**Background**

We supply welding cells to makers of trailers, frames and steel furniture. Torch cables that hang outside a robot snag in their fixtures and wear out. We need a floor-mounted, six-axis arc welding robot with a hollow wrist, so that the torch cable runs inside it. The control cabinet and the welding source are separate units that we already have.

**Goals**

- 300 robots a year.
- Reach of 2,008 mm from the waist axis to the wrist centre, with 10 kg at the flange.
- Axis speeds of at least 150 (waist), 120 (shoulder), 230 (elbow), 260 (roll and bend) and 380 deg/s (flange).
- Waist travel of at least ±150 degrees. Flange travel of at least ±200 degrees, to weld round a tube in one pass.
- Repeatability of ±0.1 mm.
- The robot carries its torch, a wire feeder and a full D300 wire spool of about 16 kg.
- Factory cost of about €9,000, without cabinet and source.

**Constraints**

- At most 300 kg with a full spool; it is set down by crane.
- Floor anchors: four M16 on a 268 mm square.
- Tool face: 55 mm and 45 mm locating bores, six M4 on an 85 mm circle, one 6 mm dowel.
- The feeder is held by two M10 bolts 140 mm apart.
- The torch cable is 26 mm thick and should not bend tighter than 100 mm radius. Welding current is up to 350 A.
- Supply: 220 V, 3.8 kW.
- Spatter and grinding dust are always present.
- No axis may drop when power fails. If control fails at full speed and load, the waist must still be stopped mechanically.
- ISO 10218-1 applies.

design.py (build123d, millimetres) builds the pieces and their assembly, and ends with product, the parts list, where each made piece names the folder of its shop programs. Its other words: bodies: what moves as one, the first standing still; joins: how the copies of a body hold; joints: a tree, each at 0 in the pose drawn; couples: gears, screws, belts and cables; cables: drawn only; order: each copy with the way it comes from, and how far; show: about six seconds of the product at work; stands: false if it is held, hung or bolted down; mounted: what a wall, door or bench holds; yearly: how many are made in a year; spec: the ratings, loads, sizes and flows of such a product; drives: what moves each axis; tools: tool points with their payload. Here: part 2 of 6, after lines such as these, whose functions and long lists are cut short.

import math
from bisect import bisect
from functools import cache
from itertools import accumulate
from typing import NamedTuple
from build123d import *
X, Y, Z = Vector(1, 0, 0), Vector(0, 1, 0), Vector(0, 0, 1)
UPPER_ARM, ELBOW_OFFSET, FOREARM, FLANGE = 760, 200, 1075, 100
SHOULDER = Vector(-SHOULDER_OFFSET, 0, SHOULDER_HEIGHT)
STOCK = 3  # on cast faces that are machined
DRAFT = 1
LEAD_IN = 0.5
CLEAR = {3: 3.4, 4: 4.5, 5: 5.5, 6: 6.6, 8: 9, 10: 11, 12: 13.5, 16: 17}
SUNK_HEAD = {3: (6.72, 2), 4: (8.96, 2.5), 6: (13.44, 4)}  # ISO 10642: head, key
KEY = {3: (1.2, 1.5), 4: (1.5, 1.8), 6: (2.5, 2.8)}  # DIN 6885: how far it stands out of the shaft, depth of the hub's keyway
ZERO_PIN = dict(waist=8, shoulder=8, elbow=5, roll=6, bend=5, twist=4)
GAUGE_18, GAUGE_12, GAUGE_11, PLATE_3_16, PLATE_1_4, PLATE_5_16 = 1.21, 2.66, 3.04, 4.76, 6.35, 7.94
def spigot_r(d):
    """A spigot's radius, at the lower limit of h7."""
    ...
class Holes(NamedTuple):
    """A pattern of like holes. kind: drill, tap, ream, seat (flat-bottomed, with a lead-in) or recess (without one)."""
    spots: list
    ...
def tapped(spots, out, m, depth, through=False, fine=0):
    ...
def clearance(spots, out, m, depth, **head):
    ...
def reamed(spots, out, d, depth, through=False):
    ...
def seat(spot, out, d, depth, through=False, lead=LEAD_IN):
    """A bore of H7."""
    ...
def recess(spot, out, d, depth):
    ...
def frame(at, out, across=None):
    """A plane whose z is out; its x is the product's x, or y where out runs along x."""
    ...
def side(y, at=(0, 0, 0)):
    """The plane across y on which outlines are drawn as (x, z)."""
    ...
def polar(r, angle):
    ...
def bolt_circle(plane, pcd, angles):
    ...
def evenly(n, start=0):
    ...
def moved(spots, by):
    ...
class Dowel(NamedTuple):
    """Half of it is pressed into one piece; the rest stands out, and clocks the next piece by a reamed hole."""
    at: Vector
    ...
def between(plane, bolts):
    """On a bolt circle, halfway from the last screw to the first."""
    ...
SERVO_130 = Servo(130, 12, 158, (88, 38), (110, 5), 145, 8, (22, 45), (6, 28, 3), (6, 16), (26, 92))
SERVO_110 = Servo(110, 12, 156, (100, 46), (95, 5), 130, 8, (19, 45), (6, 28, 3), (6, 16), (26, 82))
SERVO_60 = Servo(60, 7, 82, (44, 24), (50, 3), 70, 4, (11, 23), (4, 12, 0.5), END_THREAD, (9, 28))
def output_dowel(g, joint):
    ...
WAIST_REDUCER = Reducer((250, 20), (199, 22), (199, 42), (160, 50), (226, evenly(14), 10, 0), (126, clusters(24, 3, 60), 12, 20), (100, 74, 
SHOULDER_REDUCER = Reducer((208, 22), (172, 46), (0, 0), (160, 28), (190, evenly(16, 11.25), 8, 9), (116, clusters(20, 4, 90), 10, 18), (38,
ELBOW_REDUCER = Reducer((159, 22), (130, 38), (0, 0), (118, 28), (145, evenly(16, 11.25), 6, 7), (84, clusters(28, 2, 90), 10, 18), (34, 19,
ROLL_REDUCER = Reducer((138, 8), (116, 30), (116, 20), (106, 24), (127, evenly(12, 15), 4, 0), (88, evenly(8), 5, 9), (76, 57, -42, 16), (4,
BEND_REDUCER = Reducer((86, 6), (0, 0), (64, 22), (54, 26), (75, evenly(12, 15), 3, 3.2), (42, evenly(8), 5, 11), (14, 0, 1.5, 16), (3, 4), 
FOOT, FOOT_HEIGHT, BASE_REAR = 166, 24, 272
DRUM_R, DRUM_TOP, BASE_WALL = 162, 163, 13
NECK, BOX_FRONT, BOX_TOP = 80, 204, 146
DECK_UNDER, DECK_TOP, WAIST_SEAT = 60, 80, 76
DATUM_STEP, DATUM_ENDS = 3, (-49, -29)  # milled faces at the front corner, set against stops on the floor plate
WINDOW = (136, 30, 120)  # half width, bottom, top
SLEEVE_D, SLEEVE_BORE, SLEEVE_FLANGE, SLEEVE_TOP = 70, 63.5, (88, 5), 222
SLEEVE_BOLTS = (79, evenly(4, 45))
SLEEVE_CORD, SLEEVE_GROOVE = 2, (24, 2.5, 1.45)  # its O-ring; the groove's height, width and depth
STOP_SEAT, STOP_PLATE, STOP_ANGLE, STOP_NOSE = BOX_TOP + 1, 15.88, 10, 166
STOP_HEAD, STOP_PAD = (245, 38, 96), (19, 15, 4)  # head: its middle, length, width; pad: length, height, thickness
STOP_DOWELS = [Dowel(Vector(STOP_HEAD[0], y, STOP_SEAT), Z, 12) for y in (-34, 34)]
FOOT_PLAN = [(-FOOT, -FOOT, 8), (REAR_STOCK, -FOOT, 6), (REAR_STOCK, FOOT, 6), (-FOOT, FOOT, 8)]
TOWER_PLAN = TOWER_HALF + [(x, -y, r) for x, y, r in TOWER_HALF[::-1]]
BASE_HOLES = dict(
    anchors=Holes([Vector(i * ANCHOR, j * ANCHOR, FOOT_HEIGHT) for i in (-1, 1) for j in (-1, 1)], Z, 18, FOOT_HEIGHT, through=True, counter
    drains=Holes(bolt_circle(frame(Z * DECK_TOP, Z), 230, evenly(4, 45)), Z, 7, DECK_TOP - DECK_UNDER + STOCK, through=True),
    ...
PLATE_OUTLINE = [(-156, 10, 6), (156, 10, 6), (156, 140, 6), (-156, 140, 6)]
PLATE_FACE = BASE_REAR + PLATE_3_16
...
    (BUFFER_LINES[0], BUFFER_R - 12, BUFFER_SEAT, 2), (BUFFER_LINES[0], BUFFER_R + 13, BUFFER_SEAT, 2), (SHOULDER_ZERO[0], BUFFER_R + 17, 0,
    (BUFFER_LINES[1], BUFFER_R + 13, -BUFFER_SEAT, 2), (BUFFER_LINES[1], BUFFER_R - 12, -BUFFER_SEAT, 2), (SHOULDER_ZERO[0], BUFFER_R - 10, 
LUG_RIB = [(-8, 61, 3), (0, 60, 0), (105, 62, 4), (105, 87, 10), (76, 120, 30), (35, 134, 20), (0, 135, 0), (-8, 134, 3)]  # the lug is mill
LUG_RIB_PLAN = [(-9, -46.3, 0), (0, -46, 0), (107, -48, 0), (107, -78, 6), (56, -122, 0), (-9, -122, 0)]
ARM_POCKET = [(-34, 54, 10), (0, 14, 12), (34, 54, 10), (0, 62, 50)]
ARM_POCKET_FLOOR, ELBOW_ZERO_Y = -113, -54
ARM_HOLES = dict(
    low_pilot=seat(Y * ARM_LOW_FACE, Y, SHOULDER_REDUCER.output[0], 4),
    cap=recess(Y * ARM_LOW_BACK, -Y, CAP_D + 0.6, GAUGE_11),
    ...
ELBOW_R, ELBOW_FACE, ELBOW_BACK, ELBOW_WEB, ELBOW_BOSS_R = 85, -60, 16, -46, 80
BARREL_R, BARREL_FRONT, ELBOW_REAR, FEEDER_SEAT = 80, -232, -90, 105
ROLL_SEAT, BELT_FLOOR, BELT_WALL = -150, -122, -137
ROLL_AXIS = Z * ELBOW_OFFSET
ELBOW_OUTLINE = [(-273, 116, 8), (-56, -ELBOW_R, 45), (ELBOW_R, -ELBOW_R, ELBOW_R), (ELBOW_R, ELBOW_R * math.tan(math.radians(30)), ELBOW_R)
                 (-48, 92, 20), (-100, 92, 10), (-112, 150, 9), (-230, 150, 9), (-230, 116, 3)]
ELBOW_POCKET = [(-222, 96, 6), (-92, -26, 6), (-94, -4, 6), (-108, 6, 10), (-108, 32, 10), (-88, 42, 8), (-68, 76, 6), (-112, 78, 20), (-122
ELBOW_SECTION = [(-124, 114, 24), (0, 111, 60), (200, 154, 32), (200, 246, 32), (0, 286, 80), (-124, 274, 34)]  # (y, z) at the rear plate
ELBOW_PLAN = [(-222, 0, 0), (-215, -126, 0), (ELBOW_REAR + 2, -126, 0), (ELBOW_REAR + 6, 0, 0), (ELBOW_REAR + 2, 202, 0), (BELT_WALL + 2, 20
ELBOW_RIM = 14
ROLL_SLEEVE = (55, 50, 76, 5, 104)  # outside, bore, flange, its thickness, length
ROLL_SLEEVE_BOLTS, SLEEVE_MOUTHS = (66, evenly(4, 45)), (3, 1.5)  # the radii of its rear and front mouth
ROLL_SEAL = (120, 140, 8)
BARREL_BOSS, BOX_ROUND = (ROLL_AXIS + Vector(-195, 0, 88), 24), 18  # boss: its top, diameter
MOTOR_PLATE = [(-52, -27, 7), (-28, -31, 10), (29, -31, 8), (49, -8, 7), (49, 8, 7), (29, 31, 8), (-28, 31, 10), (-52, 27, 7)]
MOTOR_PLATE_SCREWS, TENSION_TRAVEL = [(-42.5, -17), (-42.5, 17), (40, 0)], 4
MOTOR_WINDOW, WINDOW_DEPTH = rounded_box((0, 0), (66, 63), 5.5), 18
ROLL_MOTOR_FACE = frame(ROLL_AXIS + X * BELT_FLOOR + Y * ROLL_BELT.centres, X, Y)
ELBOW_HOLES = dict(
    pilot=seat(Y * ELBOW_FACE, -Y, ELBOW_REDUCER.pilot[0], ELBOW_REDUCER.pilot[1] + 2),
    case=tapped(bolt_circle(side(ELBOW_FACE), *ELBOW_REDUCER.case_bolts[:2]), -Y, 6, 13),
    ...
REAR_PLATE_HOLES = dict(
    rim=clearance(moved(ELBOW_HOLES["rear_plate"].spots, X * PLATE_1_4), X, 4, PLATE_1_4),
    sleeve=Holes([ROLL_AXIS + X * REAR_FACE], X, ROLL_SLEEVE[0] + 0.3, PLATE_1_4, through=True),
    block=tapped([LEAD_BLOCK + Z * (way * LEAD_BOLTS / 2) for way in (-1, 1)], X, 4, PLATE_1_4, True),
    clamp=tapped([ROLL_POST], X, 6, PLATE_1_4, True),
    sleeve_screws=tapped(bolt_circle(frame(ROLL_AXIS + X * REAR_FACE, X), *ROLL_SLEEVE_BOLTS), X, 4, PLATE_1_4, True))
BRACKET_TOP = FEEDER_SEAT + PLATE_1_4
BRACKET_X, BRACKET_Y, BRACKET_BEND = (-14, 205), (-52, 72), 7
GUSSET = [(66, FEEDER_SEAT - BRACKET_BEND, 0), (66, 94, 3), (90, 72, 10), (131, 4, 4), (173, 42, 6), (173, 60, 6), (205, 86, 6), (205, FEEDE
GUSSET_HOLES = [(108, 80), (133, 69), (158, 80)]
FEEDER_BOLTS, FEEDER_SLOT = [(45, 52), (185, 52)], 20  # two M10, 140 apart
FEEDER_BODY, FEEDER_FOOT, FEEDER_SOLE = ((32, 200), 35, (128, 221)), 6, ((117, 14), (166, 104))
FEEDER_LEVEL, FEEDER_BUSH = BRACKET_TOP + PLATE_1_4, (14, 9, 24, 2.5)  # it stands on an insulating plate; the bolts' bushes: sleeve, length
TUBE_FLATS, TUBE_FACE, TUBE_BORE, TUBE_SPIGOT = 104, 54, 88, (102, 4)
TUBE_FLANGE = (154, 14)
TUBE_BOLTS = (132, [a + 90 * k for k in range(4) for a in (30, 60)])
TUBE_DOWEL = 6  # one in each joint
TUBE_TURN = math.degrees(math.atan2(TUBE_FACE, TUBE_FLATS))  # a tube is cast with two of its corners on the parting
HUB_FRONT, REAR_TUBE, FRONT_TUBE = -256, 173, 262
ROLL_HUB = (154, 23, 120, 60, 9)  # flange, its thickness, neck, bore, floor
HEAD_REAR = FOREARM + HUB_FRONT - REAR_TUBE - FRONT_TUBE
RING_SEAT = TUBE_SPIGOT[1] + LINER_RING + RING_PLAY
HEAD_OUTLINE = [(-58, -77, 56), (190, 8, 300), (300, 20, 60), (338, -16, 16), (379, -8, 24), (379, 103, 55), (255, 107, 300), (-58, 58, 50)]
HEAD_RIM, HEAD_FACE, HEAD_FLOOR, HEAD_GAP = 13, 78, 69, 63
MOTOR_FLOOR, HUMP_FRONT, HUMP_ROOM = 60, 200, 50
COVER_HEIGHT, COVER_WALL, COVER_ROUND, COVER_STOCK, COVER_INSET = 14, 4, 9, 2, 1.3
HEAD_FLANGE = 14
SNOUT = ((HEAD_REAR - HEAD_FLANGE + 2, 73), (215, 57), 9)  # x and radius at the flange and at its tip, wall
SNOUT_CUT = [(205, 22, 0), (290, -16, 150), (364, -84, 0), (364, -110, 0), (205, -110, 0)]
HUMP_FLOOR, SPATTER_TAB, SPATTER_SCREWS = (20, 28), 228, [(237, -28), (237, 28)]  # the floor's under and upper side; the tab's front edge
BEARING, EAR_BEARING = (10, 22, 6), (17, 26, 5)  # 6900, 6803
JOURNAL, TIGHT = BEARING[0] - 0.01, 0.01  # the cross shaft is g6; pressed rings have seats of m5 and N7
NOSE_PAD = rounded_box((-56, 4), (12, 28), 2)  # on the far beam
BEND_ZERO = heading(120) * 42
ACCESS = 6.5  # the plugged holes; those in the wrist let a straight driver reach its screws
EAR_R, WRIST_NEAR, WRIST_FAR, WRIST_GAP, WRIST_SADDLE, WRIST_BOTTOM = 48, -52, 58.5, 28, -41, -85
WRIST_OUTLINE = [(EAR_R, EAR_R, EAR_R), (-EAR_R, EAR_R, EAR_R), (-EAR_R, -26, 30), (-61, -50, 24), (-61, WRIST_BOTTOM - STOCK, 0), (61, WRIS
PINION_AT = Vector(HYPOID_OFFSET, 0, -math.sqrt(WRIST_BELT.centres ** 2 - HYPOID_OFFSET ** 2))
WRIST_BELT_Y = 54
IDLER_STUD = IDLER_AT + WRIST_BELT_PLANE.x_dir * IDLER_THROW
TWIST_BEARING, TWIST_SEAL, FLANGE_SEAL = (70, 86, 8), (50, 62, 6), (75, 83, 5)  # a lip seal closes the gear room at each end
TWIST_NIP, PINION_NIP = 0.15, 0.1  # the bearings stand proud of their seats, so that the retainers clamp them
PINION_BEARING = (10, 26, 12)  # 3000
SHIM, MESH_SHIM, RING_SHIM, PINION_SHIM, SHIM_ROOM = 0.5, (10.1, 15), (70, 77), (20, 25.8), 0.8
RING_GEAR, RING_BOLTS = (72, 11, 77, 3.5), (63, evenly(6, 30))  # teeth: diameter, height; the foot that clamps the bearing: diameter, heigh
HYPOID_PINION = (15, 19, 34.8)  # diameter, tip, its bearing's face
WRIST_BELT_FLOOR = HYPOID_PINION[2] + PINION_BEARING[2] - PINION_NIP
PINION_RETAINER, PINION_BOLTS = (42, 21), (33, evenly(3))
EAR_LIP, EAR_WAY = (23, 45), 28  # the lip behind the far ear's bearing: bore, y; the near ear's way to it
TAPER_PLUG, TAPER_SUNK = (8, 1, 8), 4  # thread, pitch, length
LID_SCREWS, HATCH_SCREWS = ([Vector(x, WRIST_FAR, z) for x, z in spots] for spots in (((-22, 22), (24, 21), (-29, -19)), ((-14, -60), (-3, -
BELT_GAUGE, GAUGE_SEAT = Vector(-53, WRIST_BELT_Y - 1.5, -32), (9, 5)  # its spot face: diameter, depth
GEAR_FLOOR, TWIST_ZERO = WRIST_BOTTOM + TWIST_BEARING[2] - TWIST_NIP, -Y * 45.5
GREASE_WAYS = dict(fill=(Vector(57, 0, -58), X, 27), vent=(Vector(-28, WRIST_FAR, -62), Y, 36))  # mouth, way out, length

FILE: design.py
WRIST_HOLES = dict(
    bearing=seat(Z * WRIST_BOTTOM, -Z, TWIST_BEARING[1], TWIST_BEARING[2] - TWIST_NIP),
    gear_foot=recess(Z * GEAR_FLOOR, -Z, RING_GEAR[2] + 3, RING_GEAR[3] + 1.5),
    gear_room=recess(Z * GEAR_FLOOR, -Z, RING_GEAR[0] + 2, 27 + TWIST_NIP),
    seal=seat(-Z * 50, -Z, *TWIST_SEAL[1:]),
    neck=recess(-Z * 44, -Z, TWIST_SEAL[0] + 2, 5),
    retainer=tapped([Vector(i * 49, j * 39, WRIST_BOTTOM) for i in (-1, 1) for j in (-1, 1)], -Z, 4, 9),
    bend_pilot=seat(Y * WRIST_NEAR, -Y, BEND_REDUCER.output[0], 3),
    bend=clearance(bolt_circle(side(WRIST_NEAR + 3), *BEND_REDUCER.output_bolts[:2]), -Y, 5, -WRIST_GAP - WRIST_NEAR - 3),
    bend_dowel=output_dowel(BEND_REDUCER, frame(Y * (WRIST_NEAR + 3), Y)).tight(),
    ear_way=Holes([Y * (WRIST_NEAR + 3)], -Y, EAR_WAY, -WRIST_GAP - WRIST_NEAR - 3, "recess", True),
    cross=seat(Y * WRIST_GAP, -Y, EAR_BEARING[1] - TIGHT, EAR_LIP[1] - WRIST_GAP, lead=0.3),  # the reducer alone locates the wrist along its axis
    lip=Holes([Y * WRIST_BELT_FLOOR], Y, EAR_LIP[0], WRIST_BELT_FLOOR - EAR_LIP[1], through=True),
    access=Holes(bolt_circle(side(WRIST_BELT_FLOOR), *BEND_REDUCER.output_bolts[:2]), Y, ACCESS, WRIST_BELT_FLOOR - WRIST_GAP, through=True),
    idler=Holes([IDLER_STUD - Y * (WRIST_BELT_Y - WRIST_BELT_FLOOR)], Y, 6.1, WRIST_BELT_FLOOR - WRIST_GAP, through=True),
    pinion=seat(PINION_AT + Y * WRIST_BELT_FLOOR, Y, PINION_BEARING[1] - TIGHT, WRIST_BELT_FLOOR - HYPOID_PINION[2] + SHIM),
    pinion_way=recess(PINION_AT + Y * (HYPOID_PINION[2] - SHIM), Y, HYPOID_PINION[0] + 1, 17),
    pinion_screws=tapped(bolt_circle(side(WRIST_BELT_FLOOR, PINION_AT), *PINION_BOLTS), Y, 3, 6.5),
    zero=reamed([BEND_ZERO + Y * WRIST_FAR], Y, ZERO_PIN["bend"], 8),
    **{name: tapped([mouth], out, TAPER_PLUG[0], TAPER_PLUG[2] + TAPER_SUNK + 2, fine=TAPER_PLUG[1]) for name, (mouth, out, _) in GREASE_WAYS.items()},
    **{f"{name}_way": Holes([mouth], out, 5, length, through=True) for name, (mouth, out, length) in GREASE_WAYS.items()},
    gauge=Holes([BELT_GAUGE], -X, 6, 15, "tap", counterbore=GAUGE_SEAT),
    gauge_way=Holes([BELT_GAUGE], -X, 4.5, 42, through=True),
    lid=tapped(LID_SCREWS + HATCH_SCREWS, Y, 3, 7))

# ---------------------------------------------------------------- torch: origin on the tool face
INSULATOR, SENSOR, SENSOR_SPIGOT = (100, 12), (94, 45), (28, 72)
SENSOR_BOLTS = (70, evenly(6, 30))
SENSOR_PILOT, SENSOR_DOWEL = (50, 3), Dowel(Vector(*polar(SENSOR_BOLTS[0] / 2, 15), 0), -Z, 4)
BOOT = [(46, 0), (46, 18), (31, 33), (31, 47), (26, 50)]  # radius, depth
HOLDER = (45, 60, 26, 35)  # diameter, length, straight part, lower diameter
HOLDER_TOP = -INSULATOR[1] - SENSOR[1] - BOOT[-1][1]
HOLDER_SOCKET = SENSOR_SPIGOT[1] - BOOT[-1][1]
HOLDER_THREAD = (30, 1.5, 10)  # the holder is the neck's union nut: thread, pitch, length on the spigot
NECK_TOP, NECK_RUNS, NECK_R, NECK_ANGLE = HOLDER_TOP - HOLDER_SOCKET, (65, 85), 100, 30
# The neck's inside and its rear end, from the end of the sensor's spigot upward
NECK_D, NECK_INSULATION, NECK_CONDUCTOR, WIRE_LINER = 19, 17, (14.5, 8.5), (4.5, 2)
NECK_COLLAR, NECK_PILOT, NECK_KEY = (27, -6.5, -0.5), 10, (4, 8, 12)  # collar: diameter, from, to; key: width, length, radius
NECK_CONE, CONE_SEAT = (20, 30, 10.5), 14.5  # the cone that passes the current: from, to, its small end; where its seat begins
GAS_CORD, GAS_GROOVE = 1.5, (17.5, 2, 1.15)  # the O-ring that keeps the gas in; its groove's height, width and depth
NECK_THREAD, TIP_THREAD, CABLE_SOCKET = (20, 1, -16, -4), (12, 1, 10), (26.2, 20)
NECK_END = Vector(NECK_R * (1 - math.cos(math.radians(NECK_ANGLE))), 0, NECK_TOP - NECK_RUNS[0] - NECK_R * math.sin(math.radians(NECK_ANGLE))) + Vector(polar(NECK_RUNS[1], NECK_ANGLE - 90)[0], 0, polar(NECK_RUNS[1], NECK_ANGLE - 90)[1])
NECK_WAY = Vector(math.sin(math.radians(NECK_ANGLE)), 0, -math.cos(math.radians(NECK_ANGLE)))
NOZZLE, NOZZLE_BUSH, NOZZLE_PITCH = (25, 90, 16), (26, 22, 22, 16), 1.5  # nozzle: outside, length, mouth; bush: collar and its length, thread and its length


# ================================================================ modelling helpers
def corner_arcs(corners, inset=0.0, least=0.5):
    """Each corner (u, v, radius) of an outline that is set in by inset: where its arc starts, passes and ends."""
    points = [Vector(u, v) for u, v, _ in corners]
    turning = math.copysign(1, sum(a.cross(b).Z for a, b in zip(points, points[1:] + points[:1])))
    arcs = []
    for before, at, after, (*_, r) in zip(points[-1:] + points, points, points[1:] + points[:1], corners):
        a, b = (at - before).normalized(), (after - at).normalized()
        bend = math.atan2(a.cross(b).Z, a.dot(b))
        at = at + Z.cross(a + b) * (turning * inset / (1 + a.dot(b)))
        r = max(r - inset * turning * math.copysign(1, bend), least) if r else 0
        reach = r * math.tan(abs(bend) / 2)
        arcs.append((at - a * reach, at + (b - a).normalized() * (r / math.cos(bend / 2) - r), at + b * reach))
    return arcs


def rim(corners, inset=0.0):
    arcs, edges = corner_arcs(corners, inset), []
    for (start, middle, end), following in zip(arcs, arcs[1:] + arcs[:1]):
        if (end - start).length > 1e-6:
            edges.append(Edge.make_three_point_arc(start, middle, end))
        if (following[0] - end).length > 1e-6:
            edges.append(Edge.make_line(end, following[0]))
    return Wire(edges)


def outline(corners, plane=Plane.XY, inset=0.0):
    """The sketch of an outline of straights and arcs."""
    face = Face(rim(corners, inset))
    return plane * (face if face.normal_at().Z > 0 else -face)


def disc(r, centre=(0, 0)):
    return rounded_box(centre, (2 * r, 2 * r), r)


def prism(corners, plane, height, inset=0.0):
    return Solid.extrude(outline(corners, plane, inset), plane.z_dir * height)


def slab(corners, plane, height, edge=0.0, draft=DRAFT, inset=0.0):
    """An outline drawn up from its plane (down, if height is negative) with draft; the far edge is rounded."""
    face = outline(corners, plane, inset)
    solid = Solid.extrude_taper(face if height > 0 else -face, plane.z_dir * height, draft)
    far = solid.faces().sort_by(Axis(plane.origin, plane.z_dir * height))[-1]
    return solid.fillet(edge, far.edges()) if edge else solid


def turned(profile, plane=Plane.XY):
    """(radius, height) revolved about the plane's z."""
    return plane * Solid.revolve(Face(Wire.make_polygon([(r, 0, z) for r, z in profile])), 360, Axis.Z)


def rod(d, plane, low, high):
    return Solid.make_cylinder(d / 2, high - low, plane.offset(low))


def blended(first, second, r):
    """Two bodies as one, with a fillet where they meet."""
    both = first + second
    return both.solid().fillet(r, new_edges(first, second, combined=both))


def wedge(axis, pull, low, high, at=(0, 0, 0), reach=260):
    """All between low and high along axis, narrowing both ways along the pull: it gives those two faces their draft."""
    lean = reach * math.tan(math.radians(DRAFT))
    corners = [(low, 0, 0), (low + lean, -reach, 0), (high - lean, -reach, 0), (high, 0, 0), (high - lean, reach, 0), (low + lean, reach, 0)]
    return prism(corners, Plane(Vector(at), axis, axis.cross(pull)).offset(-reach), 2 * reach)


def hole_profile(h):
    r = h.d / 2
    if h.kind == "seat":
        mouth = [(r + h.lead, 0), (r, -h.lead)]
    elif h.counterbore:
        mouth = [(h.counterbore[0] / 2, STOCK), (h.counterbore[0] / 2, -h.counterbore[1]), (r, -h.counterbore[1])]
    elif h.countersink:
        mouth = [(h.countersink / 2, 0), (r, r - h.countersink / 2)]
    else:
        mouth = [(r, STOCK * (h.kind == "tap" and h.through))]
    point = math.tan(math.radians(90 - h.point / 2))
    if h.through:
        bottom = [(r, -h.depth - 2), (0, -h.depth - 2)]
    elif h.kind == "tap":
        bottom = [(r, -h.depth), (h.core / 2, -h.depth), (h.core / 2, -h.drilled), (0, -h.drilled - point * h.core / 2)]
    elif h.kind == "ream":
        bottom = [(r, 0.5 - h.drilled), (h.core / 2, 0.5 - h.drilled), (h.core / 2, -h.drilled), (0, -h.drilled - point * h.core / 2)]
    elif h.kind in ("seat", "recess"):
        bottom = [(r, -h.depth), (0, -h.depth)]
    else:
        bottom = [(r, -h.drilled), (0, -h.drilled - point * r)]
    return [(0, mouth[0][1]), *mouth, *bottom]


def drill(*patterns):
    """Cuts hole patterns into the part that is being built."""
    for h in patterns:
        with Locations(*[frame(p, h.out).location for p in h.spots]):
            add(turned(hole_profile(h)), mode=Mode.SUBTRACT)


def cut(*solids):
    for solid in solids:
        add(solid, mode=Mode.SUBTRACT)


def section(x, y0, y1, half, power, slope):
    """A full, rounded section across a link, leaning in from the parting by slope."""
    y, deep, edges = (y0 + y1) / 2, (y1 - y0) / 2, []
    lean = min(slope * half, 0.6 * deep)
    turns = [k * math.pi / 400 for k in range(401)]
    rise = [abs(math.sin(t)) ** (2 / power) if 0 < k < 400 else 0 for k, t in enumerate(turns)]
    for high in (half, -half):
        fine = [Vector(x, y + (deep - lean * r) * math.copysign(abs(math.cos(t)) ** (2 / power), math.cos(t)), high * r) for t, r in zip(turns, rise)]
        run = [0, *accumulate((b - a).length for a, b in zip(fine, fine[1:]))]
        spots = [(bisect(run, s := run[-1] * k / 16) - 1, s) for k in range(1, 16)]
        points = [fine[0], *(fine[i] + (fine[i + 1] - fine[i]) * ((s - run[i]) / (run[i + 1] - run[i])) for i, s in spots), fine[-1]]
        ways = [Vector(0, -lean, way * high).normalized() * (run[-1] / 16) for way in (1, -1)]
        edges.append(Edge.make_spline(points, ways, parameters=list(range(17)), scale=False))
    return Wire(edges)


def evened(rows, count):
    """Rows at even steps, on curves that pass through the given ones and never overshoot them."""
    steps = [math.hypot(b[0] - a[0], max(abs(v - u) for u, v in zip(a[1:4], b[1:4]))) for a, b in zip(rows, rows[1:])]
    rates = [[(v - u) / h for u, v in zip(a, b)] for a, b, h in zip(rows, rows[1:], steps)]
    slopes = [rates[0], *([2 * p * q / (p + q) if p * q > 0 else 0 for p, q in zip(a, b)] for a, b in zip(rates, rates[1:])), rates[-1]]
    out = []
    for i in range(count):
        s, k = i * sum(steps) / (count - 1), 0
        while k < len(steps) - 1 and s > steps[k]:
            s, k = s - steps[k], k + 1
        t, h = s / steps[k], steps[k]
        out.append([(1 + 2 * t) * (1 - t) ** 2 * a + t * (1 - t) ** 2 * h * p + t * t * (3 - 2 * t) * b + t * t * (t - 1) * h * q for a, b, p, q in zip(rows[k], rows[k + 1], slopes[k], slopes[k + 1])])
    return out


def barrel_end(row, way):
    """Rows that close a link round its joint's axis."""
    x, y0, y1, r, n = row
    return [(x + way * r * (1 - math.sqrt(1 - f * f)), y0, y1, r * f, n) for f in (0.12, 0.2, 0.3, 0.4, 0.5, 0.6, 0.7, 0.8, 0.87, 0.93, 0.97, 0.99)][::way]


def lofted(rows, plane):
    return Solid.make_loft([plane * section(*row, math.tan(math.radians(1.5))) for row in rows])


# ================================================================ castings: skin and cored room, with stock on the faces that are machined
STOP_BED = rounded_box((STOP_HEAD[0], 0), (STOP_HEAD[1] + 8, STOP_HEAD[2] + 8), 8)


@cache
def base_skin():
    floor = Plane.XY.offset(-STOCK)
    with BuildPart() as skin:
        tower = slab(TOWER_PLAN, floor, BOX_TOP + STOCK, 3) + slab(disc(DRUM_R), floor, DRUM_TOP + 2 * STOCK)
        add(blended(tower, slab(FOOT_PLAN, floor, FOOT_HEIGHT + STOCK), 3))
        add(slab(STOP_BED, Plane.XY.offset(BOX_TOP - 1), STOP_SEAT - BOX_TOP + 1 + STOCK, draft=10))
    return skin.part


@cache
def base_room():
    """Under the deck, through the neck and into the connector box; and the well of the waist reducer."""
    bore, low = 2 * (DRUM_R - BASE_WALL - 1), -STOCK - 1
    with BuildPart() as room:
        extrude(outline(TOWER_PLAN, Plane.XY.offset(low), BASE_WALL + 1), BOX_TOP - BASE_WALL - low)
        cut(rod(2 * DRUM_R - 2, Plane.XY, DECK_UNDER - STOCK, BOX_TOP))
        add(rod(bore, Plane.XY, DECK_TOP, DRUM_TOP + STOCK + 1))
        add(rod(SLEEVE_D - 2 * STOCK, Plane.XY, 0, DRUM_TOP))
        half, bottom, top = WINDOW
        extrude(outline(rounded_box((0, (bottom + top) / 2), (2 * half, top - bottom), 8), frame(X * (BASE_REAR - 20), X)), 20 + 3 * STOCK)
    return room.part


@cache
def turret_skin():
    with BuildPart() as skin:
        with BuildPart():  # the disc that closes the drum
            add(rod(2 * DISC_R, Plane.XY, DISC_UNDER - 1, DISC_TOP + 1))
            add(wedge(Z, Y, DISC_UNDER, DISC_TOP), mode=Mode.INTERSECT)
        with BuildPart():  # the deck behind it
            extrude(outline(DECK_PLAN, Plane.XY.offset(DISC_UNDER - 1)), 80)
            add(wedge(Z, Y, DISC_UNDER, MOTOR_DECK + 4), mode=Mode.INTERSECT)
        add(rod(2 * BOSS_R, Plane.XY, WAIST_FLANGE - 5, DISC_UNDER + 5) & wedge(Z, Y, WAIST_FLANGE - 4, DISC_TOP))
        add(prism(EAR_HALF + [(x, -y, r) for x, y, r in EAR_HALF[:0:-1]], Plane.XY.offset(EAR_Z[0] - 1), 22) & wedge(Z, Y, *EAR_Z))
        buttress = Solid.make_loft([side(y) * rim([(foot, 200 - y / 30, 8), (back, 200 - y / 30, 8), (crest_back, 304 + y / 16, 14), (crest, top, 14)]) for y, foot, crest, top, back, crest_back in BUTTRESS])
        add(blended(blended(slab(WEB_OUTLINE, side(0), -WEB_FACE, 10, 1), buttress, 25), slab(disc(HUB_R), side(0, SHOULDER), STOCK - HUB_FACE, 5), 8))
        add(slab(disc(HUB_R), side(0, SHOULDER), -HUB_BACK - STOCK, 5))
        add(slab(FAR_WEB, side(0), -FAR_WEB_FACE, 8))
        add(slab(HUB_ROOT, side(0), 3 - HUB_BACK))
        for block in BLOCKS:
            add(slab(block, side(WEB_FACE + 12, SHOULDER), WEB_FACE + 12 - BLOCK_TIP, 0, 1))
        for height in (-WEB_FACE, -STOCK):
            add(slab(ZERO_EAR, side(0, SHOULDER), height))
        for height in (LUG_HALF, -LUG_HALF):
            add(slab(LUG_OUTLINE, side(0), height, 3, 1))
    return skin.part


@cache
def turret_rooms():
    """The waist's gear room with the cable way and the buttress's hollow, the shoulder reducer's room, and the pocket in the web."""
    with BuildPart() as waist:
        pilot, top = WAIST_REDUCER.pilot[0] / 2 - STOCK, WAIST_FLANGE + WAIST_REDUCER.pilot[1] - 2
        add(turned([(0, WAIST_FLANGE - 5), (pilot, WAIST_FLANGE - 5), (pilot, top), (92, top + 5), (92, GEAR_CEILING), (36, GEAR_CEILING), (36, 372), (0, 372)]))
        add(rod(72, frame(WAIST_MOTOR, Z), 172 - MOTOR_DECK, -4))
        loft([outline([(front, floor, 10), (back, floor, 10), (back, roof - 12, 10), (front, roof, 10)], side(y)) for y, front, back, floor, roof in BUTTRESS_ROOM], ruled=True)
    pilot, floor = SHOULDER_REDUCER.pilot[0] / 2 - STOCK, SHOULDER_REDUCER.pilot[1] + 2 - STOCK
    motor = SERVO_130.pilot[0] / 2 - STOCK
    shoulder = turned([(0, 4), (pilot, 4), (pilot, -floor), (motor, -floor), (motor, HUB_FACE - HUB_BACK - 4), (0, HUB_FACE - HUB_BACK - 4)], side(HUB_FACE, SHOULDER))
    return waist.part, shoulder, slab(WEB_POCKET, side(FAR_WEB_FACE + 1), 80, 8, 1)


@cache
def arm_rows():
    return evened(barrel_end(ARM_ROWS[0], 1) + ARM_ROWS[1:-1] + barrel_end(ARM_ROWS[-1], -1), 64)


def pad_outline(z, size):
    """With draft both ways from the parting."""
    (wide, high), lean = size, size[0] / 100
    corners = [(-wide / 2, z - high / 2, min(high / 2 - 1, 12)), (0, z - high / 2 - lean, 0), (wide / 2, z - high / 2, min(high / 2 - 1, 12))]
    return corners + [(u, 2 * z - v, r) for u, v, r in corners[::-1]]


def arm_pad(z, size, face):
    """A raised pad on the outer side of the upper arm."""
    return prism(pad_outline(z, size), side(-186), 40) & wedge(Y, X, face - 2.5, 0, Z * z)


@cache
def arm_skin():
    inner, outer, half, tip = ARM_LUG
    lug = [(-half, UPPER_ARM - outer, 3), (half, UPPER_ARM - outer, 3), (half, UPPER_ARM - inner, 3), (-half, UPPER_ARM - inner, 3)]
    with BuildPart() as skin:
        add(lofted(arm_rows(), ARM_PLANE))
        for z in ARM_PADS:
            add(arm_pad(z, PAD_SIZE, PAD_FACE))
        add(arm_pad(CLAMP_AT, CLAMP_SIZE[:2], CLAMP_FACE))
        extrude(outline(lug, side(tip)), 57)  # meets the elbow's bumpers
        add(prism(LUG_RIB, side(-40), 90) & prism(LUG_RIB_PLAN, Plane.XY.offset(50), 90))
    return skin.part


def above_floor(floor):
    return prism([*((y, z, 0) for y, z in floor), (-230, floor[-1][1], 0), (-230, floor[0][1], 0)], frame(X * -70, X), 140)


@cache
def arm_openings():
    scoops = [prism(corners, side(-110), 100) & above_floor(floor) for corners, floor in zip(ARM_SCOOPS, ARM_SCOOP_FLOORS)]
    return scoops + [prism(rounded_box((0, z), ARM_WINDOW, ARM_WINDOW[0] / 2), side(-110), 50) for z in ARM_WINDOWS]


@cache
def arm_room():
    rows = [r for r in arm_rows() if ARM_HOLLOW[0] - 20 < r[0] < ARM_HOLLOW[1] + 20]
    slants = [math.hypot(1, (b[2] - a[2]) / (b[0] - a[0])) for a, b in zip(rows, rows[2:])]
    return lofted([(x, y0 + ARM_WALL * slant + 1, y1 - ARM_INNER_WALL * slant, half - ARM_WALL, 3.5) for (x, y0, y1, half, _), slant in zip(rows[1:], slants)], ARM_PLANE)


@cache
def elbow_skin():
    barrel = rod(2 * BARREL_R, frame(ROLL_AXIS, X), BARREL_FRONT - 5, BELT_WALL + 10) & wedge(X, Y, BARREL_FRONT - STOCK, 0, ROLL_AXIS)
    box = (prism(ELBOW_SECTION, frame(X * -230, X), 150) & prism(ELBOW_PLAN, Plane.XY.offset(90), 210)).solid()  # with the belt's case on the far side
    front = box.faces().filter_by(GeomType.PLANE).sort_by(Axis.X)[0]
    box = box.fillet(BOX_ROUND, front.edges().sort_by(Axis.Y)[:-1])
    with BuildPart() as skin:
        for height in (-ELBOW_WEB, -ELBOW_BACK - STOCK):
            add(slab(ELBOW_OUTLINE, side(0), height, 6, 1))
        add(slab(disc(ELBOW_BOSS_R + 0.5), side(ELBOW_WEB + 8), ELBOW_WEB + 8 - ELBOW_FACE + STOCK, 0, 1))
        add(blended(barrel, box, 5))
        top, d = BARREL_BOSS
        add(rod(d, frame(top, Z), -14, 1) & wedge(Z, Y, 0, top.Z))
    return skin.part


@cache
def elbow_rooms():
    """Barrel, belt case and side box as one room; the elbow reducer's room; the pocket in the web."""
    with BuildPart() as barrel:
        front, pilot = ROLL_SEAL[1] / 2 - STOCK, ROLL_REDUCER.pilot[0] / 2
        add(turned([(0, BARREL_FRONT - 5), (front, BARREL_FRONT - 5), (front, BARREL_FRONT + 12), (front + 5, BARREL_FRONT + 14), (front + 5, ROLL_SEAT - STOCK), (pilot - STOCK, ROLL_SEAT - STOCK), (pilot - STOCK, ROLL_SEAT + 9), (pilot + 1.5, ROLL_SEAT + 9), (pilot + 1.5, BELT_FLOOR + 8), (0, BELT_FLOOR + 8)], frame(ROLL_AXIS, X)))
        extrude(outline(ELBOW_SECTION, frame(X * (BELT_FLOOR + STOCK), X), ELBOW_RIM), ELBOW_REAR - BELT_FLOOR + 4)
        extrude(outline([(-110, 129, 9), (-56, 127, 4), (-81, 170, 70), (-81, 230, 70), (-62, 262, 4), (-110, 259, 9)], frame(X * -203, X)), 90)
    pilot, floor = ELBOW_REDUCER.pilot[0] / 2 - STOCK, ELBOW_REDUCER.pilot[1] + 2 - STOCK
    motor = SERVO_110.pilot[0] / 2 - STOCK
    hub = turned([(0, 4), (pilot, 4), (pilot, -floor), (motor, -floor), (motor, ELBOW_FACE - ELBOW_BACK - 4), (0, ELBOW_FACE - ELBOW_BACK - 4)], side(ELBOW_FACE))
    return barrel.part, hub, slab(ELBOW_POCKET, side(ELBOW_BACK + 4), 55, 4, 1)


def octagon():
    a, b = TUBE_FLATS / 2, TUBE_FACE / 2
    corners = [Vector(u, v).rotate(Axis.Z, 90 * k + TUBE_TURN) for k in range(4) for u, v in ((a, -b), (a, b))]
    return [(p.X, p.Y, 6) for p in corners]


@cache
def head_skin():
    (root, wide), (tip, narrow), _ = SNOUT
    with BuildPart() as skin:
        beams = slab(HEAD_OUTLINE, side(0), HEAD_FACE + STOCK) + slab(HEAD_OUTLINE, side(0), -HEAD_FACE - STOCK)
        add(blended(beams, turned([(0, tip), (narrow, tip), (wide, root), (0, root)], frame((0, 0, 0), X)) & wedge(X, Y, tip + 1, root + 10), 6))
        add(rod(TUBE_FLANGE[0], frame((0, 0, 0), X), HEAD_REAR - HEAD_FLANGE - 1, HEAD_REAR + 5) & wedge(X, Y, HEAD_REAR - HEAD_FLANGE, HEAD_REAR + STOCK))
        for height in (-HEAD_FACE - STOCK, STOCK):
            add(slab(NOSE_PAD, side(0), height))
        for way in (1, -1):  # the belts' trays
            face = side(-way * (HEAD_FACE + STOCK))
            cut(slab(HEAD_OUTLINE, face, -way * (HEAD_FACE + STOCK - HEAD_FLOOR - 2), 0, 2, HEAD_RIM))
    return skin.part


@cache
def head_room():
    """The fork's gap, the way of the torch cable, and the motors' room in the hump."""
    (root, wide), (tip, narrow), wall = SNOUT
    gap = [(-80, -HEAD_GAP, 0), (HUMP_FRONT - 50, -HEAD_GAP, 60), (HUMP_FRONT, -HUMP_ROOM + 8, 16), (HUMP_FRONT, HUMP_ROOM - 8, 16), (HUMP_FRONT - 50, HEAD_GAP, 60), (-80, HEAD_GAP, 0)]
    hump = [(HUMP_FRONT + 9, HUMP_FLOOR[1], 6), (262, HUMP_FLOOR[1], 6), (263, 17, 6), (284, 0, 6), (362, 0, 6), (362, 96, 42), (255, 99, 200), (HUMP_FRONT + 9, 93, 6)]
    with BuildPart() as room:
        extrude(outline(gap, Plane.XY.offset(-80)), 200)
        with BuildPart():
            add(turned([(0, HUMP_FRONT - 20), (narrow - wall, HUMP_FRONT - 20), (narrow - wall, root - 20), (TUBE_BORE / 2, root), (TUBE_BORE / 2, HEAD_REAR + 5), (0, HEAD_REAR + 5)], frame((0, 0, 0), X)))
            cut(prism(rounded_box((HUMP_FRONT + 15, HUMP_FLOOR[0] + 40), (120, 80), 0), side(70), 140))
        extrude(outline(hump, side(HUMP_ROOM)), 2 * HUMP_ROOM)
    return room.part


@cache
def snout_mouth():
    """What is cut slantwise off the snout, under the beams."""
    return prism(SNOUT_CUT, side(76), 152) - slab(HEAD_OUTLINE, side(80), 160, draft=0.01, inset=-0.5)

@cache
def cover_skin(way):
    """way: -1 the near cover, 1 the far one; the joint face lies on y = 0."""
    return slab(HEAD_OUTLINE, side(-way * COVER_STOCK), -way * (COVER_HEIGHT + COVER_STOCK), COVER_ROUND, 2, COVER_INSET)


@cache
def cover_room(way):
    return slab(HEAD_OUTLINE, side(-way * COVER_STOCK), -way * (COVER_HEIGHT + COVER_STOCK - COVER_WALL), 2, 2, HEAD_RIM)


@cache
def wrist_skin():
    with BuildPart() as skin:
        add(slab(WRIST_OUTLINE, side(0), -WRIST_NEAR + 2, 0, 1))
        add(slab(WRIST_OUTLINE, side(0), -WRIST_FAR - 2, 0, 1))
    return skin.part


@cache
def wrist_room():
    with BuildPart() as room:
        extrude(outline(rounded_box((0, WRIST_SADDLE + 2 + 50), (2 * WRIST_GAP - 4, 100), 4), frame(X * -70, X)), 140)
        add(turned([(0, WRIST_BOTTOM - 4), (34, WRIST_BOTTOM - 4), (34, -53), (23, -53), (23, WRIST_SADDLE + 4), (0, WRIST_SADDLE + 4)]))
    return room.part


# ================================================================ made pieces
def skim(corners, plane, height=12):
    """Mills the stock off a face."""
    extrude(outline(corners, plane), height, mode=Mode.SUBTRACT)


WHOLE = rounded_box((0, 0), (1200, 1200), 0)
DATUM_CUT = [(DATUM_ENDS[0], -FOOT - 20, 0), (DATUM_ENDS[0], -FOOT + DATUM_STEP, 10.5), (-FOOT + DATUM_STEP, -FOOT + DATUM_STEP, 8), (-FOOT + DATUM_STEP, DATUM_ENDS[1], 10.5), (-FOOT - 20, DATUM_ENDS[1], 0), (-FOOT - 20, -FOOT - 20, 0)]
UNDER_DECK_R = 80


def make_base():
    with BuildPart() as base:
        add(base_skin())
        cut(base_room())
        skim(WHOLE, frame((0, 0, 0), -Z))
        skim(WHOLE, frame(Z * DRUM_TOP, Z))
        skim(WHOLE, frame(X * BASE_REAR, X))
        skim(disc(UNDER_DECK_R), frame(Z * DECK_UNDER, -Z))
        skim(DATUM_CUT, Plane.XY, FOOT_HEIGHT + 1)
        skim(STOP_BED, Plane.XY.offset(STOP_SEAT))
        drill(*BASE_HOLES.values())
    return base.part


def sheet(corners, plane, thickness, *patterns, openings=()):
    with BuildPart() as plate:
        extrude(outline(corners, plane), thickness)
        for opening in openings:
            skim(opening, plane, thickness)
        drill(*patterns)
    return plate.part


def stop_flank(x):
    """Half the nose's width: its pads lie flat on the turret's lug as they meet."""
    return x * math.tan(math.radians(STOP_ANGLE)) - (LUG_HALF + STOP_PAD[2]) / math.cos(math.radians(STOP_ANGLE))


STOP_ROOT, STOP_BACK = STOP_HEAD[0] - STOP_HEAD[1] / 2, STOP_HEAD[0] + STOP_HEAD[1] / 2
STOP_HALF = [(STOP_NOSE, stop_flank(STOP_NOSE), 1), (STOP_ROOT, stop_flank(STOP_ROOT), 12), (STOP_ROOT, STOP_HEAD[2] / 2, 8), (STOP_BACK, STOP_HEAD[2] / 2, 8)]
STOP_OUTLINE = [(x, -y, r) for x, y, r in STOP_HALF] + STOP_HALF[::-1]
STOP_HOLES = dict(
    screws=clearance(moved(BASE_HOLES["stop"].spots, Z * STOP_PLATE), Z, 10, STOP_PLATE),
    dowels=STOP_DOWELS[0].slip(STOP_PLATE)._replace(spots=[pin.at for pin in STOP_DOWELS]))


def make_waist_stop():
    return sheet(STOP_OUTLINE, Plane.XY.offset(STOP_SEAT), STOP_PLATE, *STOP_HOLES.values())


def notched_hole(centre, d, width, reach):
    """A round hole with a notch above and one below."""
    edge = math.degrees(math.acos(width / d))
    quarter = [(*polar(d / 2 / math.cos(math.radians(edge / 2)), edge / 2), d / 2), (*polar(d / 2, edge), 0), (width / 2, reach, 0.5)]
    half = quarter + [(-u, v, r) for u, v, r in quarter[::-1]]
    return [(centre[0] + way * u, centre[1] + way * v, r) for way in (1, -1) for u, v, r in half]


PLATE_OPENINGS = [*(rounded_box(c, HEAVY_CUTOUT, 3) for c in HEAVY_PLUGS), rounded_box(CELL_AT, CELL_WINDOW, 5),
                  notched_hole(WELD_SOCKET, SOCKET_D + SOCKET_PLAY, SOCKET_KEYS[0] + SOCKET_PLAY, SOCKET_KEYS[1] + SOCKET_PLAY)]


def make_connector_plate():
    return sheet(PLATE_OUTLINE, frame(X * BASE_REAR, X), PLATE_3_16, *PLATE_HOLES.values(), openings=PLATE_OPENINGS)


CELL_HATCH_OUTLINE, CELL_HATCH_HOLES = rounded_box(CELL_AT, CELL_HATCH, 6), clearance(moved(PLATE_HOLES["hatch"].spots, X * GAUGE_11), X, 4, GAUGE_11)


def make_battery_hatch():
    return sheet(CELL_HATCH_OUTLINE, frame(X * PLATE_FACE, X), GAUGE_11, CELL_HATCH_HOLES)


def make_battery_board():
    """Feeds the six encoders, and keeps their turns counted from a cell while the cabinet is off."""
    with BuildPart() as board:
        with BuildSketch():
            RectangleRounded(*BOARD_SIZE, 3)
            with GridLocations(*BOARD_BOLTS, 2, 2):
                Circle(1.6, mode=Mode.SUBTRACT)
            with Locations(*[(BOARD_CELL[0] + way * CELL_PEGS[0], BOARD_CELL[1] + way * CELL_PEGS[1]) for way in (1, -1)]):
                Circle(CELL_PEGS[2] / 2, mode=Mode.SUBTRACT)
        extrude(amount=BOARD_T)
    return board.part


def lathe_part(profile, *patterns):
    with BuildPart() as part:
        with BuildSketch(Plane.XZ):
            Polygon(*profile, align=None)
        revolve(axis=Axis.Z)
        drill(*patterns)
    return part.part


def top_circle(z, bolts):
    return bolt_circle(Plane.XY.offset(z), *bolts)


def groove(inner, outer, middle, width, plane=Plane.XY):
    low, high = middle - width / 2, middle + width / 2
    cut(turned([(inner / 2, low), (outer / 2, low), (outer / 2, high), (inner / 2, high)], plane))


SLEEVE_LENGTH, SLEEVE_ROOT = SLEEVE_TOP - DECK_UNDER, 2 * (spigot_r(SLEEVE_D) - SLEEVE_GROOVE[2])
WAIST_SLEEVE_OUTSIDE = [(SLEEVE_FLANGE[0] / 2, -SLEEVE_FLANGE[1]), (SLEEVE_FLANGE[0] / 2, 0), (spigot_r(SLEEVE_D), 0), (spigot_r(SLEEVE_D), SLEEVE_LENGTH - 3), (SLEEVE_D / 2 - 1, SLEEVE_LENGTH)]
WAIST_SLEEVE_HOLES = clearance(top_circle(-SLEEVE_FLANGE[1], SLEEVE_BOLTS), -Z, 4, SLEEVE_FLANGE[1])


def make_waist_sleeve():
    """Keeps the harness off the centre gear; the turret's lip seal runs on it."""
    with BuildPart() as sleeve:
        add(turned([(SLEEVE_BORE / 2, -SLEEVE_FLANGE[1]), *WAIST_SLEEVE_OUTSIDE, (SLEEVE_BORE / 2, SLEEVE_LENGTH)]))
        groove(SLEEVE_ROOT, SLEEVE_D, *SLEEVE_GROOVE[:2])
        drill(WAIST_SLEEVE_HOLES)
    return sleeve.part


MOTOR_PAD = rounded_box((0, 0), (SERVO_130.frame + 6, SERVO_130.frame + 6), 10)
PLUG_PAD, TURRET_FLANK = 20, rounded_box((85, 0), (270, 560), 0)


def make_turret():
    with BuildPart() as turret:
        add(turret_skin())
        cut(*turret_rooms())
        skim(WHOLE, frame(Z * WAIST_FLANGE, -Z))
        skim(MOTOR_PAD, frame(WAIST_MOTOR, Z, WAIST_MOTOR_FACE.x_dir))
        for spot in TURRET_HOLES["waist_plugs"].spots:
            skim(disc(PLUG_PAD / 2), frame(spot, Z))
        skim(disc(EYE_PAD / 2), frame(REAR_EYE, Z))
        skim(disc(HUB_R + 1), side(HUB_FACE, SHOULDER), 25)
        skim(disc(HUB_R + 1), frame(SHOULDER + Y * HUB_BACK, Y), 5)
        for way in (1, -1):
            skim(TURRET_FLANK, frame(Y * way * TURRET_SIDE, Y * way))
        drill(*TURRET_HOLES.values())
    return turret.part


def gear_outline(teeth):
    """Involute teeth of 20 degrees, one of them on +x."""
    pitch = GEAR_MODULE * teeth / 2
    base, tip, root = pitch * math.cos(math.radians(20)), pitch + GEAR_MODULE, pitch - 1.25 * GEAR_MODULE
    involute = lambda r: math.degrees(math.sqrt((r / base) ** 2 - 1) - math.acos(base / r))
    half = lambda r: 90 / teeth - math.degrees(BACKLASH / 2 / pitch) + involute(pitch) - involute(r)
    start = max(base + 0.3, root + 0.5)
    flank = [(r, half(r)) for r in (start + (tip - start) * k / 4 for k in range(5))]
    foot = half(start) + math.degrees(0.55 * (start - root) / root)
    edges = []
    for a in evenly(teeth):
        rising, falling = [polar(r, a - h) for r, h in flank], [polar(r, a + h) for r, h in flank[::-1]]
        edges += [Edge.make_line(polar(root, a - foot), rising[0]), Edge.make_three_point_arc(*rising[::2]), Edge.make_line(rising[-1], falling[0]), Edge.make_three_point_arc(*falling[::2]),
                  Edge.make_line(falling[-1], polar(root, a + foot)), Edge.make_line(polar(root, a + foot), polar(root, a + 360 / teeth - foot))]
    return Face(Wire(edges))


HUB_FILLET = 0.8
GEAR_FOOT = WAIST_FLANGE - WAIST_REDUCER.shaft[2] - GEAR_Z  # the face that bears on the reducer's input, below the teeth
GEAR_HOLES = clearance(top_circle(GEAR_WIDTH, GEAR_BOLTS), Z, 6, GEAR_WIDTH - GEAR_FOOT, counterbore=(11, 7))


def make_centre_gear():
    with BuildPart() as gear:
        extrude(gear_outline(GEAR_TEETH), GEAR_WIDTH, dir=Z)
        add(rod(GEAR_HUB[0], Plane.XY, GEAR_FOOT - GEAR_HUB[1], 0))
        fillet(gear.edges().filter_by(GeomType.CIRCLE).filter_by(lambda edge: edge.radius == GEAR_HUB[0] / 2).sort_by(Axis.Z)[-1], HUB_FILLET)
        drill(seat(Z * (GEAR_FOOT - GEAR_HUB[1]), -Z, WAIST_REDUCER.shaft[0], GEAR_HUB[1]), GEAR_HOLES)
        Hole(WAIST_REDUCER.shaft[1] / 2)
    return gear.part


def keyed_bore(d, key, low, high):
    reach = d / 2 + KEY[key][1]
    cut(rod(d, Plane.XY, low, high), prism(rounded_box((reach / 2, 0), (reach, key), 0), Plane.XY.offset(low), high - low))


PINION_LENGTH = MOTOR_DECK - SHAFT_SHOULDER - PINION_Z


def make_waist_pinion():
    """A screw in the end of the motor's shaft draws its hub against the shaft's shoulder."""
    with BuildPart() as pinion:
        extrude(gear_outline(PINION_TEETH), PINION_WIDTH, dir=Z)
        add(rod(PINION_HUB, Plane.XY, 0, PINION_LENGTH))
        fillet(pinion.edges().filter_by(GeomType.CIRCLE).filter_by(lambda edge: edge.radius == PINION_HUB / 2).sort_by(Axis.Z)[-2], HUB_FILLET)
        drill(seat(Z * PINION_LENGTH, Z, SERVO_130.shaft[0], PINION_LENGTH, True))
        keyed_bore(SERVO_130.shaft[0], SERVO_130.key[0], 0, PINION_LENGTH)
    return pinion.part


def make_guard_plate():
    return sheet(GUARD_OUTLINE, side(-TURRET_SIDE), GAUGE_11, *GUARD_HOLES.values())


BAND_ANGLE = 42  # half of the rolled part
BAND_CORNER = (BAND_R - TURRET_SIDE * math.sin(math.radians(BAND_ANGLE))) / math.cos(math.radians(BAND_ANGLE))


def band_line():
    """The guard's band seen from above: a flange, a bend, a flat, the rolled arc, and the same again."""
    half = [(BAND_END, -TURRET_SIDE, 0), (BAND_CORNER, -TURRET_SIDE, BAND_BEND + GAUGE_11), (BAND_R / math.cos(math.radians(BAND_ANGLE)), 0, BAND_R)]
    return half + [(u, -v, r) for u, v, r in half[1::-1]]


def make_guard_band():
    with BuildPart() as band:
        floor, height = Plane.XY.offset(BAND_Z[0]), BAND_Z[1] - BAND_Z[0]
        extrude(outline(band_line(), floor), height)
        inside = [(u - 20, v, r) if u == BAND_END else (u, v, r) for u, v, r in band_line()]
        extrude(outline(inside, floor, GAUGE_11), height, mode=Mode.SUBTRACT)
        drill(*BAND_HOLES.values())
    return band.part


def angle_section(corner, first, second, thickness, radius):
    """An L of sheet from the end of one leg, round its outer corner, to the end of the other."""
    corner, first, second = Vector(corner), Vector(first), Vector(second)
    a, b = first.normalized() * thickness, second.normalized() * thickness
    points = [(corner + first, 0), (corner, radius + thickness), (corner + second, 0), (corner + second + a, 0), (corner + a + b, radius), (corner + first + b, 0)]
    return [(p.X, p.Y, r) for p, r in points]


def make_reel_bracket():
    (rear, top, _), (front, *_) = REEL_OUTLINE[4:6]
    with BuildPart() as bracket:
        extrude(outline(REEL_OUTLINE, side(REEL_BACK)), PLATE_1_4)
        extrude(outline(angle_section((TURRET_SIDE, REEL_TOP), (0, top - REEL_TOP), (REEL_FLANGE, 0), PLATE_1_4, REEL_BEND), frame(X * front, X)), rear - front)
        drill(*REEL_HOLES.values())
    return bracket.part


def arm_pockets():
    """Three pockets for the bolts of the elbow reducer."""
    return [Plane(Vector(0, ARM_POCKET_FLOOR, UPPER_ARM), Vector(-math.cos(math.radians(a)), 0, -math.sin(math.radians(a))), -Y) for a in evenly(3)]


ARM_LOW_CUT, ARM_HIGH_CUT = rounded_box((0, 0), (220, 280), 0), [(-80, -82, 0), (80, -82, 0), (80, 80, 0), (-80, 80, 0)]


def make_upper_arm():
    with BuildPart() as arm:
        add(arm_skin())
        cut(arm_room(), *arm_openings())
        skim(ARM_LOW_CUT, frame(Y * ARM_LOW_FACE, Y), 30)
        extrude(outline(SHOULDER_LUG, side(ARM_LUG[3])), ARM_LUG[3] - ARM_LOW_FACE)
        skim(ARM_HIGH_CUT, side(ARM_HIGH_FACE + 12, Z * UPPER_ARM))
        skim(disc(CAP_RIM / 2), side(ARM_LOW_BACK), 24)
        for plane in arm_pockets():
            skim(ARM_POCKET, plane, 40)
        for z in ARM_PADS:
            skim(rounded_box((0, z), (120, 50), 0), side(PAD_FACE))
        skim(rounded_box((0, CLAMP_AT), (120, 120), 0), side(CLAMP_FACE))
        drill(*ARM_HOLES.values())
    return arm.part


CAP_HOLES = clearance(top_circle(GAUGE_11, (116, evenly(3, 30))), Z, 4, GAUGE_11, countersink=SUNK_HEAD[4][0])


def make_shoulder_cap():
    return sheet(disc(CAP_D / 2), Plane.XY, GAUGE_11, CAP_HOLES)


CLAMP_ARCH = [(-44, 0, 0), (44, 0, 0), (44, 12, 4), (28, CLAMP_SIZE[2], 14), (-28, CLAMP_SIZE[2], 14), (-44, 12, 4)]
CLAMP_WAY, CLAMP_CHAMFER = (36, 30), 10
CLAMP_FOOT, CLAMP_NOTCHES = 12, [rounded_box((i * (CLAMP_BOLTS / 2 + 10), 0), (34, 14), 7) for i in (-1, 1)]  # open notches for the screws' heads
CLAMP_HOLES = clearance([Vector(i * CLAMP_BOLTS / 2, 0, CLAMP_FOOT) for i in (-1, 1)], Z, 6, CLAMP_FOOT)


def make_hose_clamp():
    """A bridge on the upper arm under which a dress hose can be led; its foot lies on z = 0."""
    _, length, height = CLAMP_SIZE
    with BuildPart() as clamp:
        extrude(outline(CLAMP_ARCH, side(length / 2)), length)
        skim(rounded_box((0, CLAMP_WAY[1] / 2 - 5), (CLAMP_WAY[0], CLAMP_WAY[1] + 10), 7), side(length / 2), length)
        for way in (1, -1):
            skim([(way * length / 2, height - CLAMP_CHAMFER, 0), (way * length / 2, height, 0), (way * (length / 2 - CLAMP_CHAMFER), height, 0)], frame(X * -50, X), 100)
        for notch in CLAMP_NOTCHES:
            skim(notch, Plane.XY.offset(CLAMP_FOOT), height)
        drill(CLAMP_HOLES)
    return clamp.part


MOTOR_SEAT = [(-56, -30, 7), (-29, -31.6, 10), (32, -31.6, 8), (51.5, -10, 7), (51.5, 10, 7), (32, 31.6, 8), (-29, 31.6, 10), (-56, 30, 7)]
PLUG_FLAT, FEEDER_PAD = rounded_box((-14, 0), (80, 110), 0), rounded_box((0, -14), (84, 80), 0)


def make_elbow_housing():
    with BuildPart() as elbow:
        add(elbow_skin())
        cut(*elbow_rooms())
        skim(disc(ELBOW_BOSS_R + 1.5), side(ELBOW_FACE), 6)
        skim(disc(80), frame(Y * ELBOW_BACK, Y), 6)
        skim(FEEDER_PAD, frame(Z * FEEDER_SEAT, Z), 6)
        for plug in (ELBOW_HOLES["fill"], ELBOW_HOLES["vent"]):
            skim(PLUG_FLAT, frame(plug.spots[0], plug.out, Y))
        skim(disc(BARREL_R + 1), frame(ROLL_AXIS + X * BARREL_FRONT, -X), 6)
        skim(rounded_box((30, 200), (380, 181), 0), frame(X * ELBOW_REAR, X), 8)
        skim(MOTOR_SEAT, ROLL_MOTOR_FACE, 20)
        skim(MOTOR_WINDOW, ROLL_MOTOR_FACE, -WINDOW_DEPTH)
        drill(*ELBOW_HOLES.values())
    return elbow.part


def make_rear_plate():
    return sheet(ELBOW_SECTION, frame(X * ELBOW_REAR, X), PLATE_1_4, *REAR_PLATE_HOLES.values())


ROLL_SLEEVE_OUTSIDE = [(ROLL_SLEEVE[2] / 2, -ROLL_SLEEVE[3]), (ROLL_SLEEVE[2] / 2, 0), (ROLL_SLEEVE[0] / 2, 0), (ROLL_SLEEVE[0] / 2, ROLL_SLEEVE[4] - 1), (ROLL_SLEEVE[0] / 2 - 0.5, ROLL_SLEEVE[4])]
ROLL_SLEEVE_HOLES = clearance(top_circle(-ROLL_SLEEVE[3], ROLL_SLEEVE_BOLTS), -Z, 4, ROLL_SLEEVE[3])


def make_roll_sleeve():
    """Lines the spinning bore of the roll reducer."""
    _, bore, _, thickness, length = ROLL_SLEEVE
    with BuildPart() as sleeve:
        revolve(outline([(bore / 2, -thickness, SLEEVE_MOUTHS[0]), *((r, z, 0) for r, z in ROLL_SLEEVE_OUTSIDE), (bore / 2, length, SLEEVE_MOUTHS[1])], Plane.XZ), Axis.Z)
        drill(ROLL_SLEEVE_HOLES)
    return sleeve.part


MOTOR_PLATE_SLOTS = [rounded_box(p, (CLEAR[4] + TENSION_TRAVEL, CLEAR[4]), CLEAR[4] / 2) for p in MOTOR_PLATE_SCREWS]
MOTOR_PLATE_HOLES = dict(
    pilot=Holes([Z * PLATE_3_16], Z, SERVO_60.pilot[0] + 0.3, PLATE_3_16, through=True),
    motor=tapped(top_circle(PLATE_3_16, (SERVO_60.pcd, evenly(4, 45))), Z, 4, PLATE_3_16, True))


def make_motor_plate():
    """Slides on three slots to tension a belt."""
    return sheet(MOTOR_PLATE, Plane.XY, PLATE_3_16, *MOTOR_PLATE_HOLES.values(), openings=MOTOR_PLATE_SLOTS)


BRACKET_PLAN = [(BRACKET_X[0], BRACKET_Y[0] + BRACKET_BEND + PLATE_1_4 + 6, 6), (GUSSET[0][0], BRACKET_Y[0] + BRACKET_BEND + PLATE_1_4 + 6, 3), (GUSSET[0][0], BRACKET_Y[0] + BRACKET_BEND + PLATE_1_4, 0),
                (BRACKET_X[1], BRACKET_Y[0] + BRACKET_BEND + PLATE_1_4, 0), (BRACKET_X[1], BRACKET_Y[1], 6), (BRACKET_X[0], BRACKET_Y[1], 6)]
BRACKET_SLOTS = [rounded_box(p, (CLEAR[10] + FEEDER_SLOT, CLEAR[10]), CLEAR[10] / 2) for p in [(x - 4, y) for x, y in FEEDER_BOLTS]]
BRACKET_HOLES = dict(
    elbow=clearance(moved(ELBOW_HOLES["bracket"].spots, Z * PLATE_1_4), Z, 6, PLATE_1_4, countersink=SUNK_HEAD[6][0]),  # the feeder's insulator slides over these heads
    ties=clearance([Vector(x, BRACKET_Y[0], z) for x, z in GUSSET_HOLES], -Y, 8, PLATE_1_4))


def make_feeder_bracket():
    bend = BRACKET_BEND + PLATE_1_4
    with BuildPart() as bracket:
        extrude(outline(BRACKET_PLAN, Plane.XY.offset(FEEDER_SEAT)), PLATE_1_4)
        extrude(outline(angle_section((BRACKET_Y[0], BRACKET_TOP), (bend + 1, 0), (0, -bend - 1), PLATE_1_4, BRACKET_BEND), frame(X * GUSSET[0][0], X)), BRACKET_X[1] - GUSSET[0][0])
        extrude(outline(GUSSET, side(BRACKET_Y[0] + PLATE_1_4)), PLATE_1_4)
        for slot in BRACKET_SLOTS:
            skim(slot, Plane.XY.offset(FEEDER_SEAT))
        drill(*BRACKET_HOLES.values())
    return bracket.part


FEEDER_PLATE = rounded_box(FEEDER_SOLE[0], [size + 10 for size in FEEDER_SOLE[1]], 10)
FEEDER_PLATE_HOLES = Holes([Vector(x, y, FEEDER_LEVEL) for x, y in FEEDER_BOLTS], Z, FEEDER_BUSH[0] + 0.5, PLATE_1_4, through=True)


def make_feeder_insulator():
    """Keeps the feeder, which is live, off the robot"""
    return sheet(FEEDER_PLATE, Plane.XY.offset(BRACKET_TOP), PLATE_1_4, FEEDER_PLATE_HOLES)


HUB_LENGTH = ROLL_SEAT - ROLL_REDUCER.output[1] - HUB_FRONT  # from the reducer's output to the tube
HUB_OUTSIDE = [(ROLL_HUB[2] / 2 - 1, -3), (ROLL_HUB[2] / 2, 0), (ROLL_HUB[2] / 2, HUB_LENGTH - ROLL_HUB[1]), (ROLL_HUB[0] / 2 - 1, HUB_LENGTH - ROLL_HUB[1]), (ROLL_HUB[0] / 2, HUB_LENGTH - ROLL_HUB[1] + 1),
               (ROLL_HUB[0] / 2, HUB_LENGTH - 1), (ROLL_HUB[0] / 2 - 1, HUB_LENGTH)]
HUB_FRONT_BORE = [(TUBE_SPIGOT[0] / 2 + LEAD_IN, HUB_LENGTH), (TUBE_SPIGOT[0] / 2, HUB_LENGTH - LEAD_IN), (TUBE_SPIGOT[0] / 2, HUB_LENGTH - RING_SEAT),
                  (TUBE_SPIGOT[0] / 2 - 1.5, HUB_LENGTH - RING_SEAT), (TUBE_SPIGOT[0] / 2 - 1.5, ROLL_HUB[4]), (ROLL_HUB[3] / 2, ROLL_HUB[4])]
HUB_REAR_BORE = [(ROLL_HUB[3] / 2, 0), (ROLL_REDUCER.output[0] / 2, 0), (ROLL_REDUCER.output[0] / 2, LEAD_IN - 3), (ROLL_REDUCER.output[0] / 2 + LEAD_IN, -3)]
HUB_DOWEL = Dowel(between(Plane.XY.offset(HUB_LENGTH), TUBE_BOLTS), Z, TUBE_DOWEL)
ROLL_PIN_SHANK = 4  # its hole goes through the floor, so the reducer's pin has a shoulder
HUB_HOLES = dict(
    reducer=clearance(top_circle(ROLL_HUB[4], ROLL_REDUCER.output_bolts[:2]), Z, 5, ROLL_HUB[4]),
    reducer_dowel=output_dowel(ROLL_REDUCER, Plane.XY)._replace(d=ROLL_PIN_SHANK).tight(ROLL_HUB[4]),
    tube=tapped(top_circle(HUB_LENGTH, TUBE_BOLTS), Z, 6, 14),
    tube_dowel=HUB_DOWEL.tight(),
    zero=reamed([Vector(0, -ROLL_HUB[2] / 2, HUB_FRONT + HUB_LENGTH - BARREL_BOSS[0].X)], -Y, ZERO_PIN["roll"], 5))


def make_roll_hub():
    return lathe_part(HUB_OUTSIDE + HUB_FRONT_BORE + HUB_REAR_BORE, *HUB_HOLES.values())


TUBE_COLLAR = (60, 3)  # the cast root of a flange stands this far proud of the face that bears the screws
TUBE_ANGLES = (TUBE_BOLTS[0], [a + TUBE_TURN for a in TUBE_BOLTS[1]])
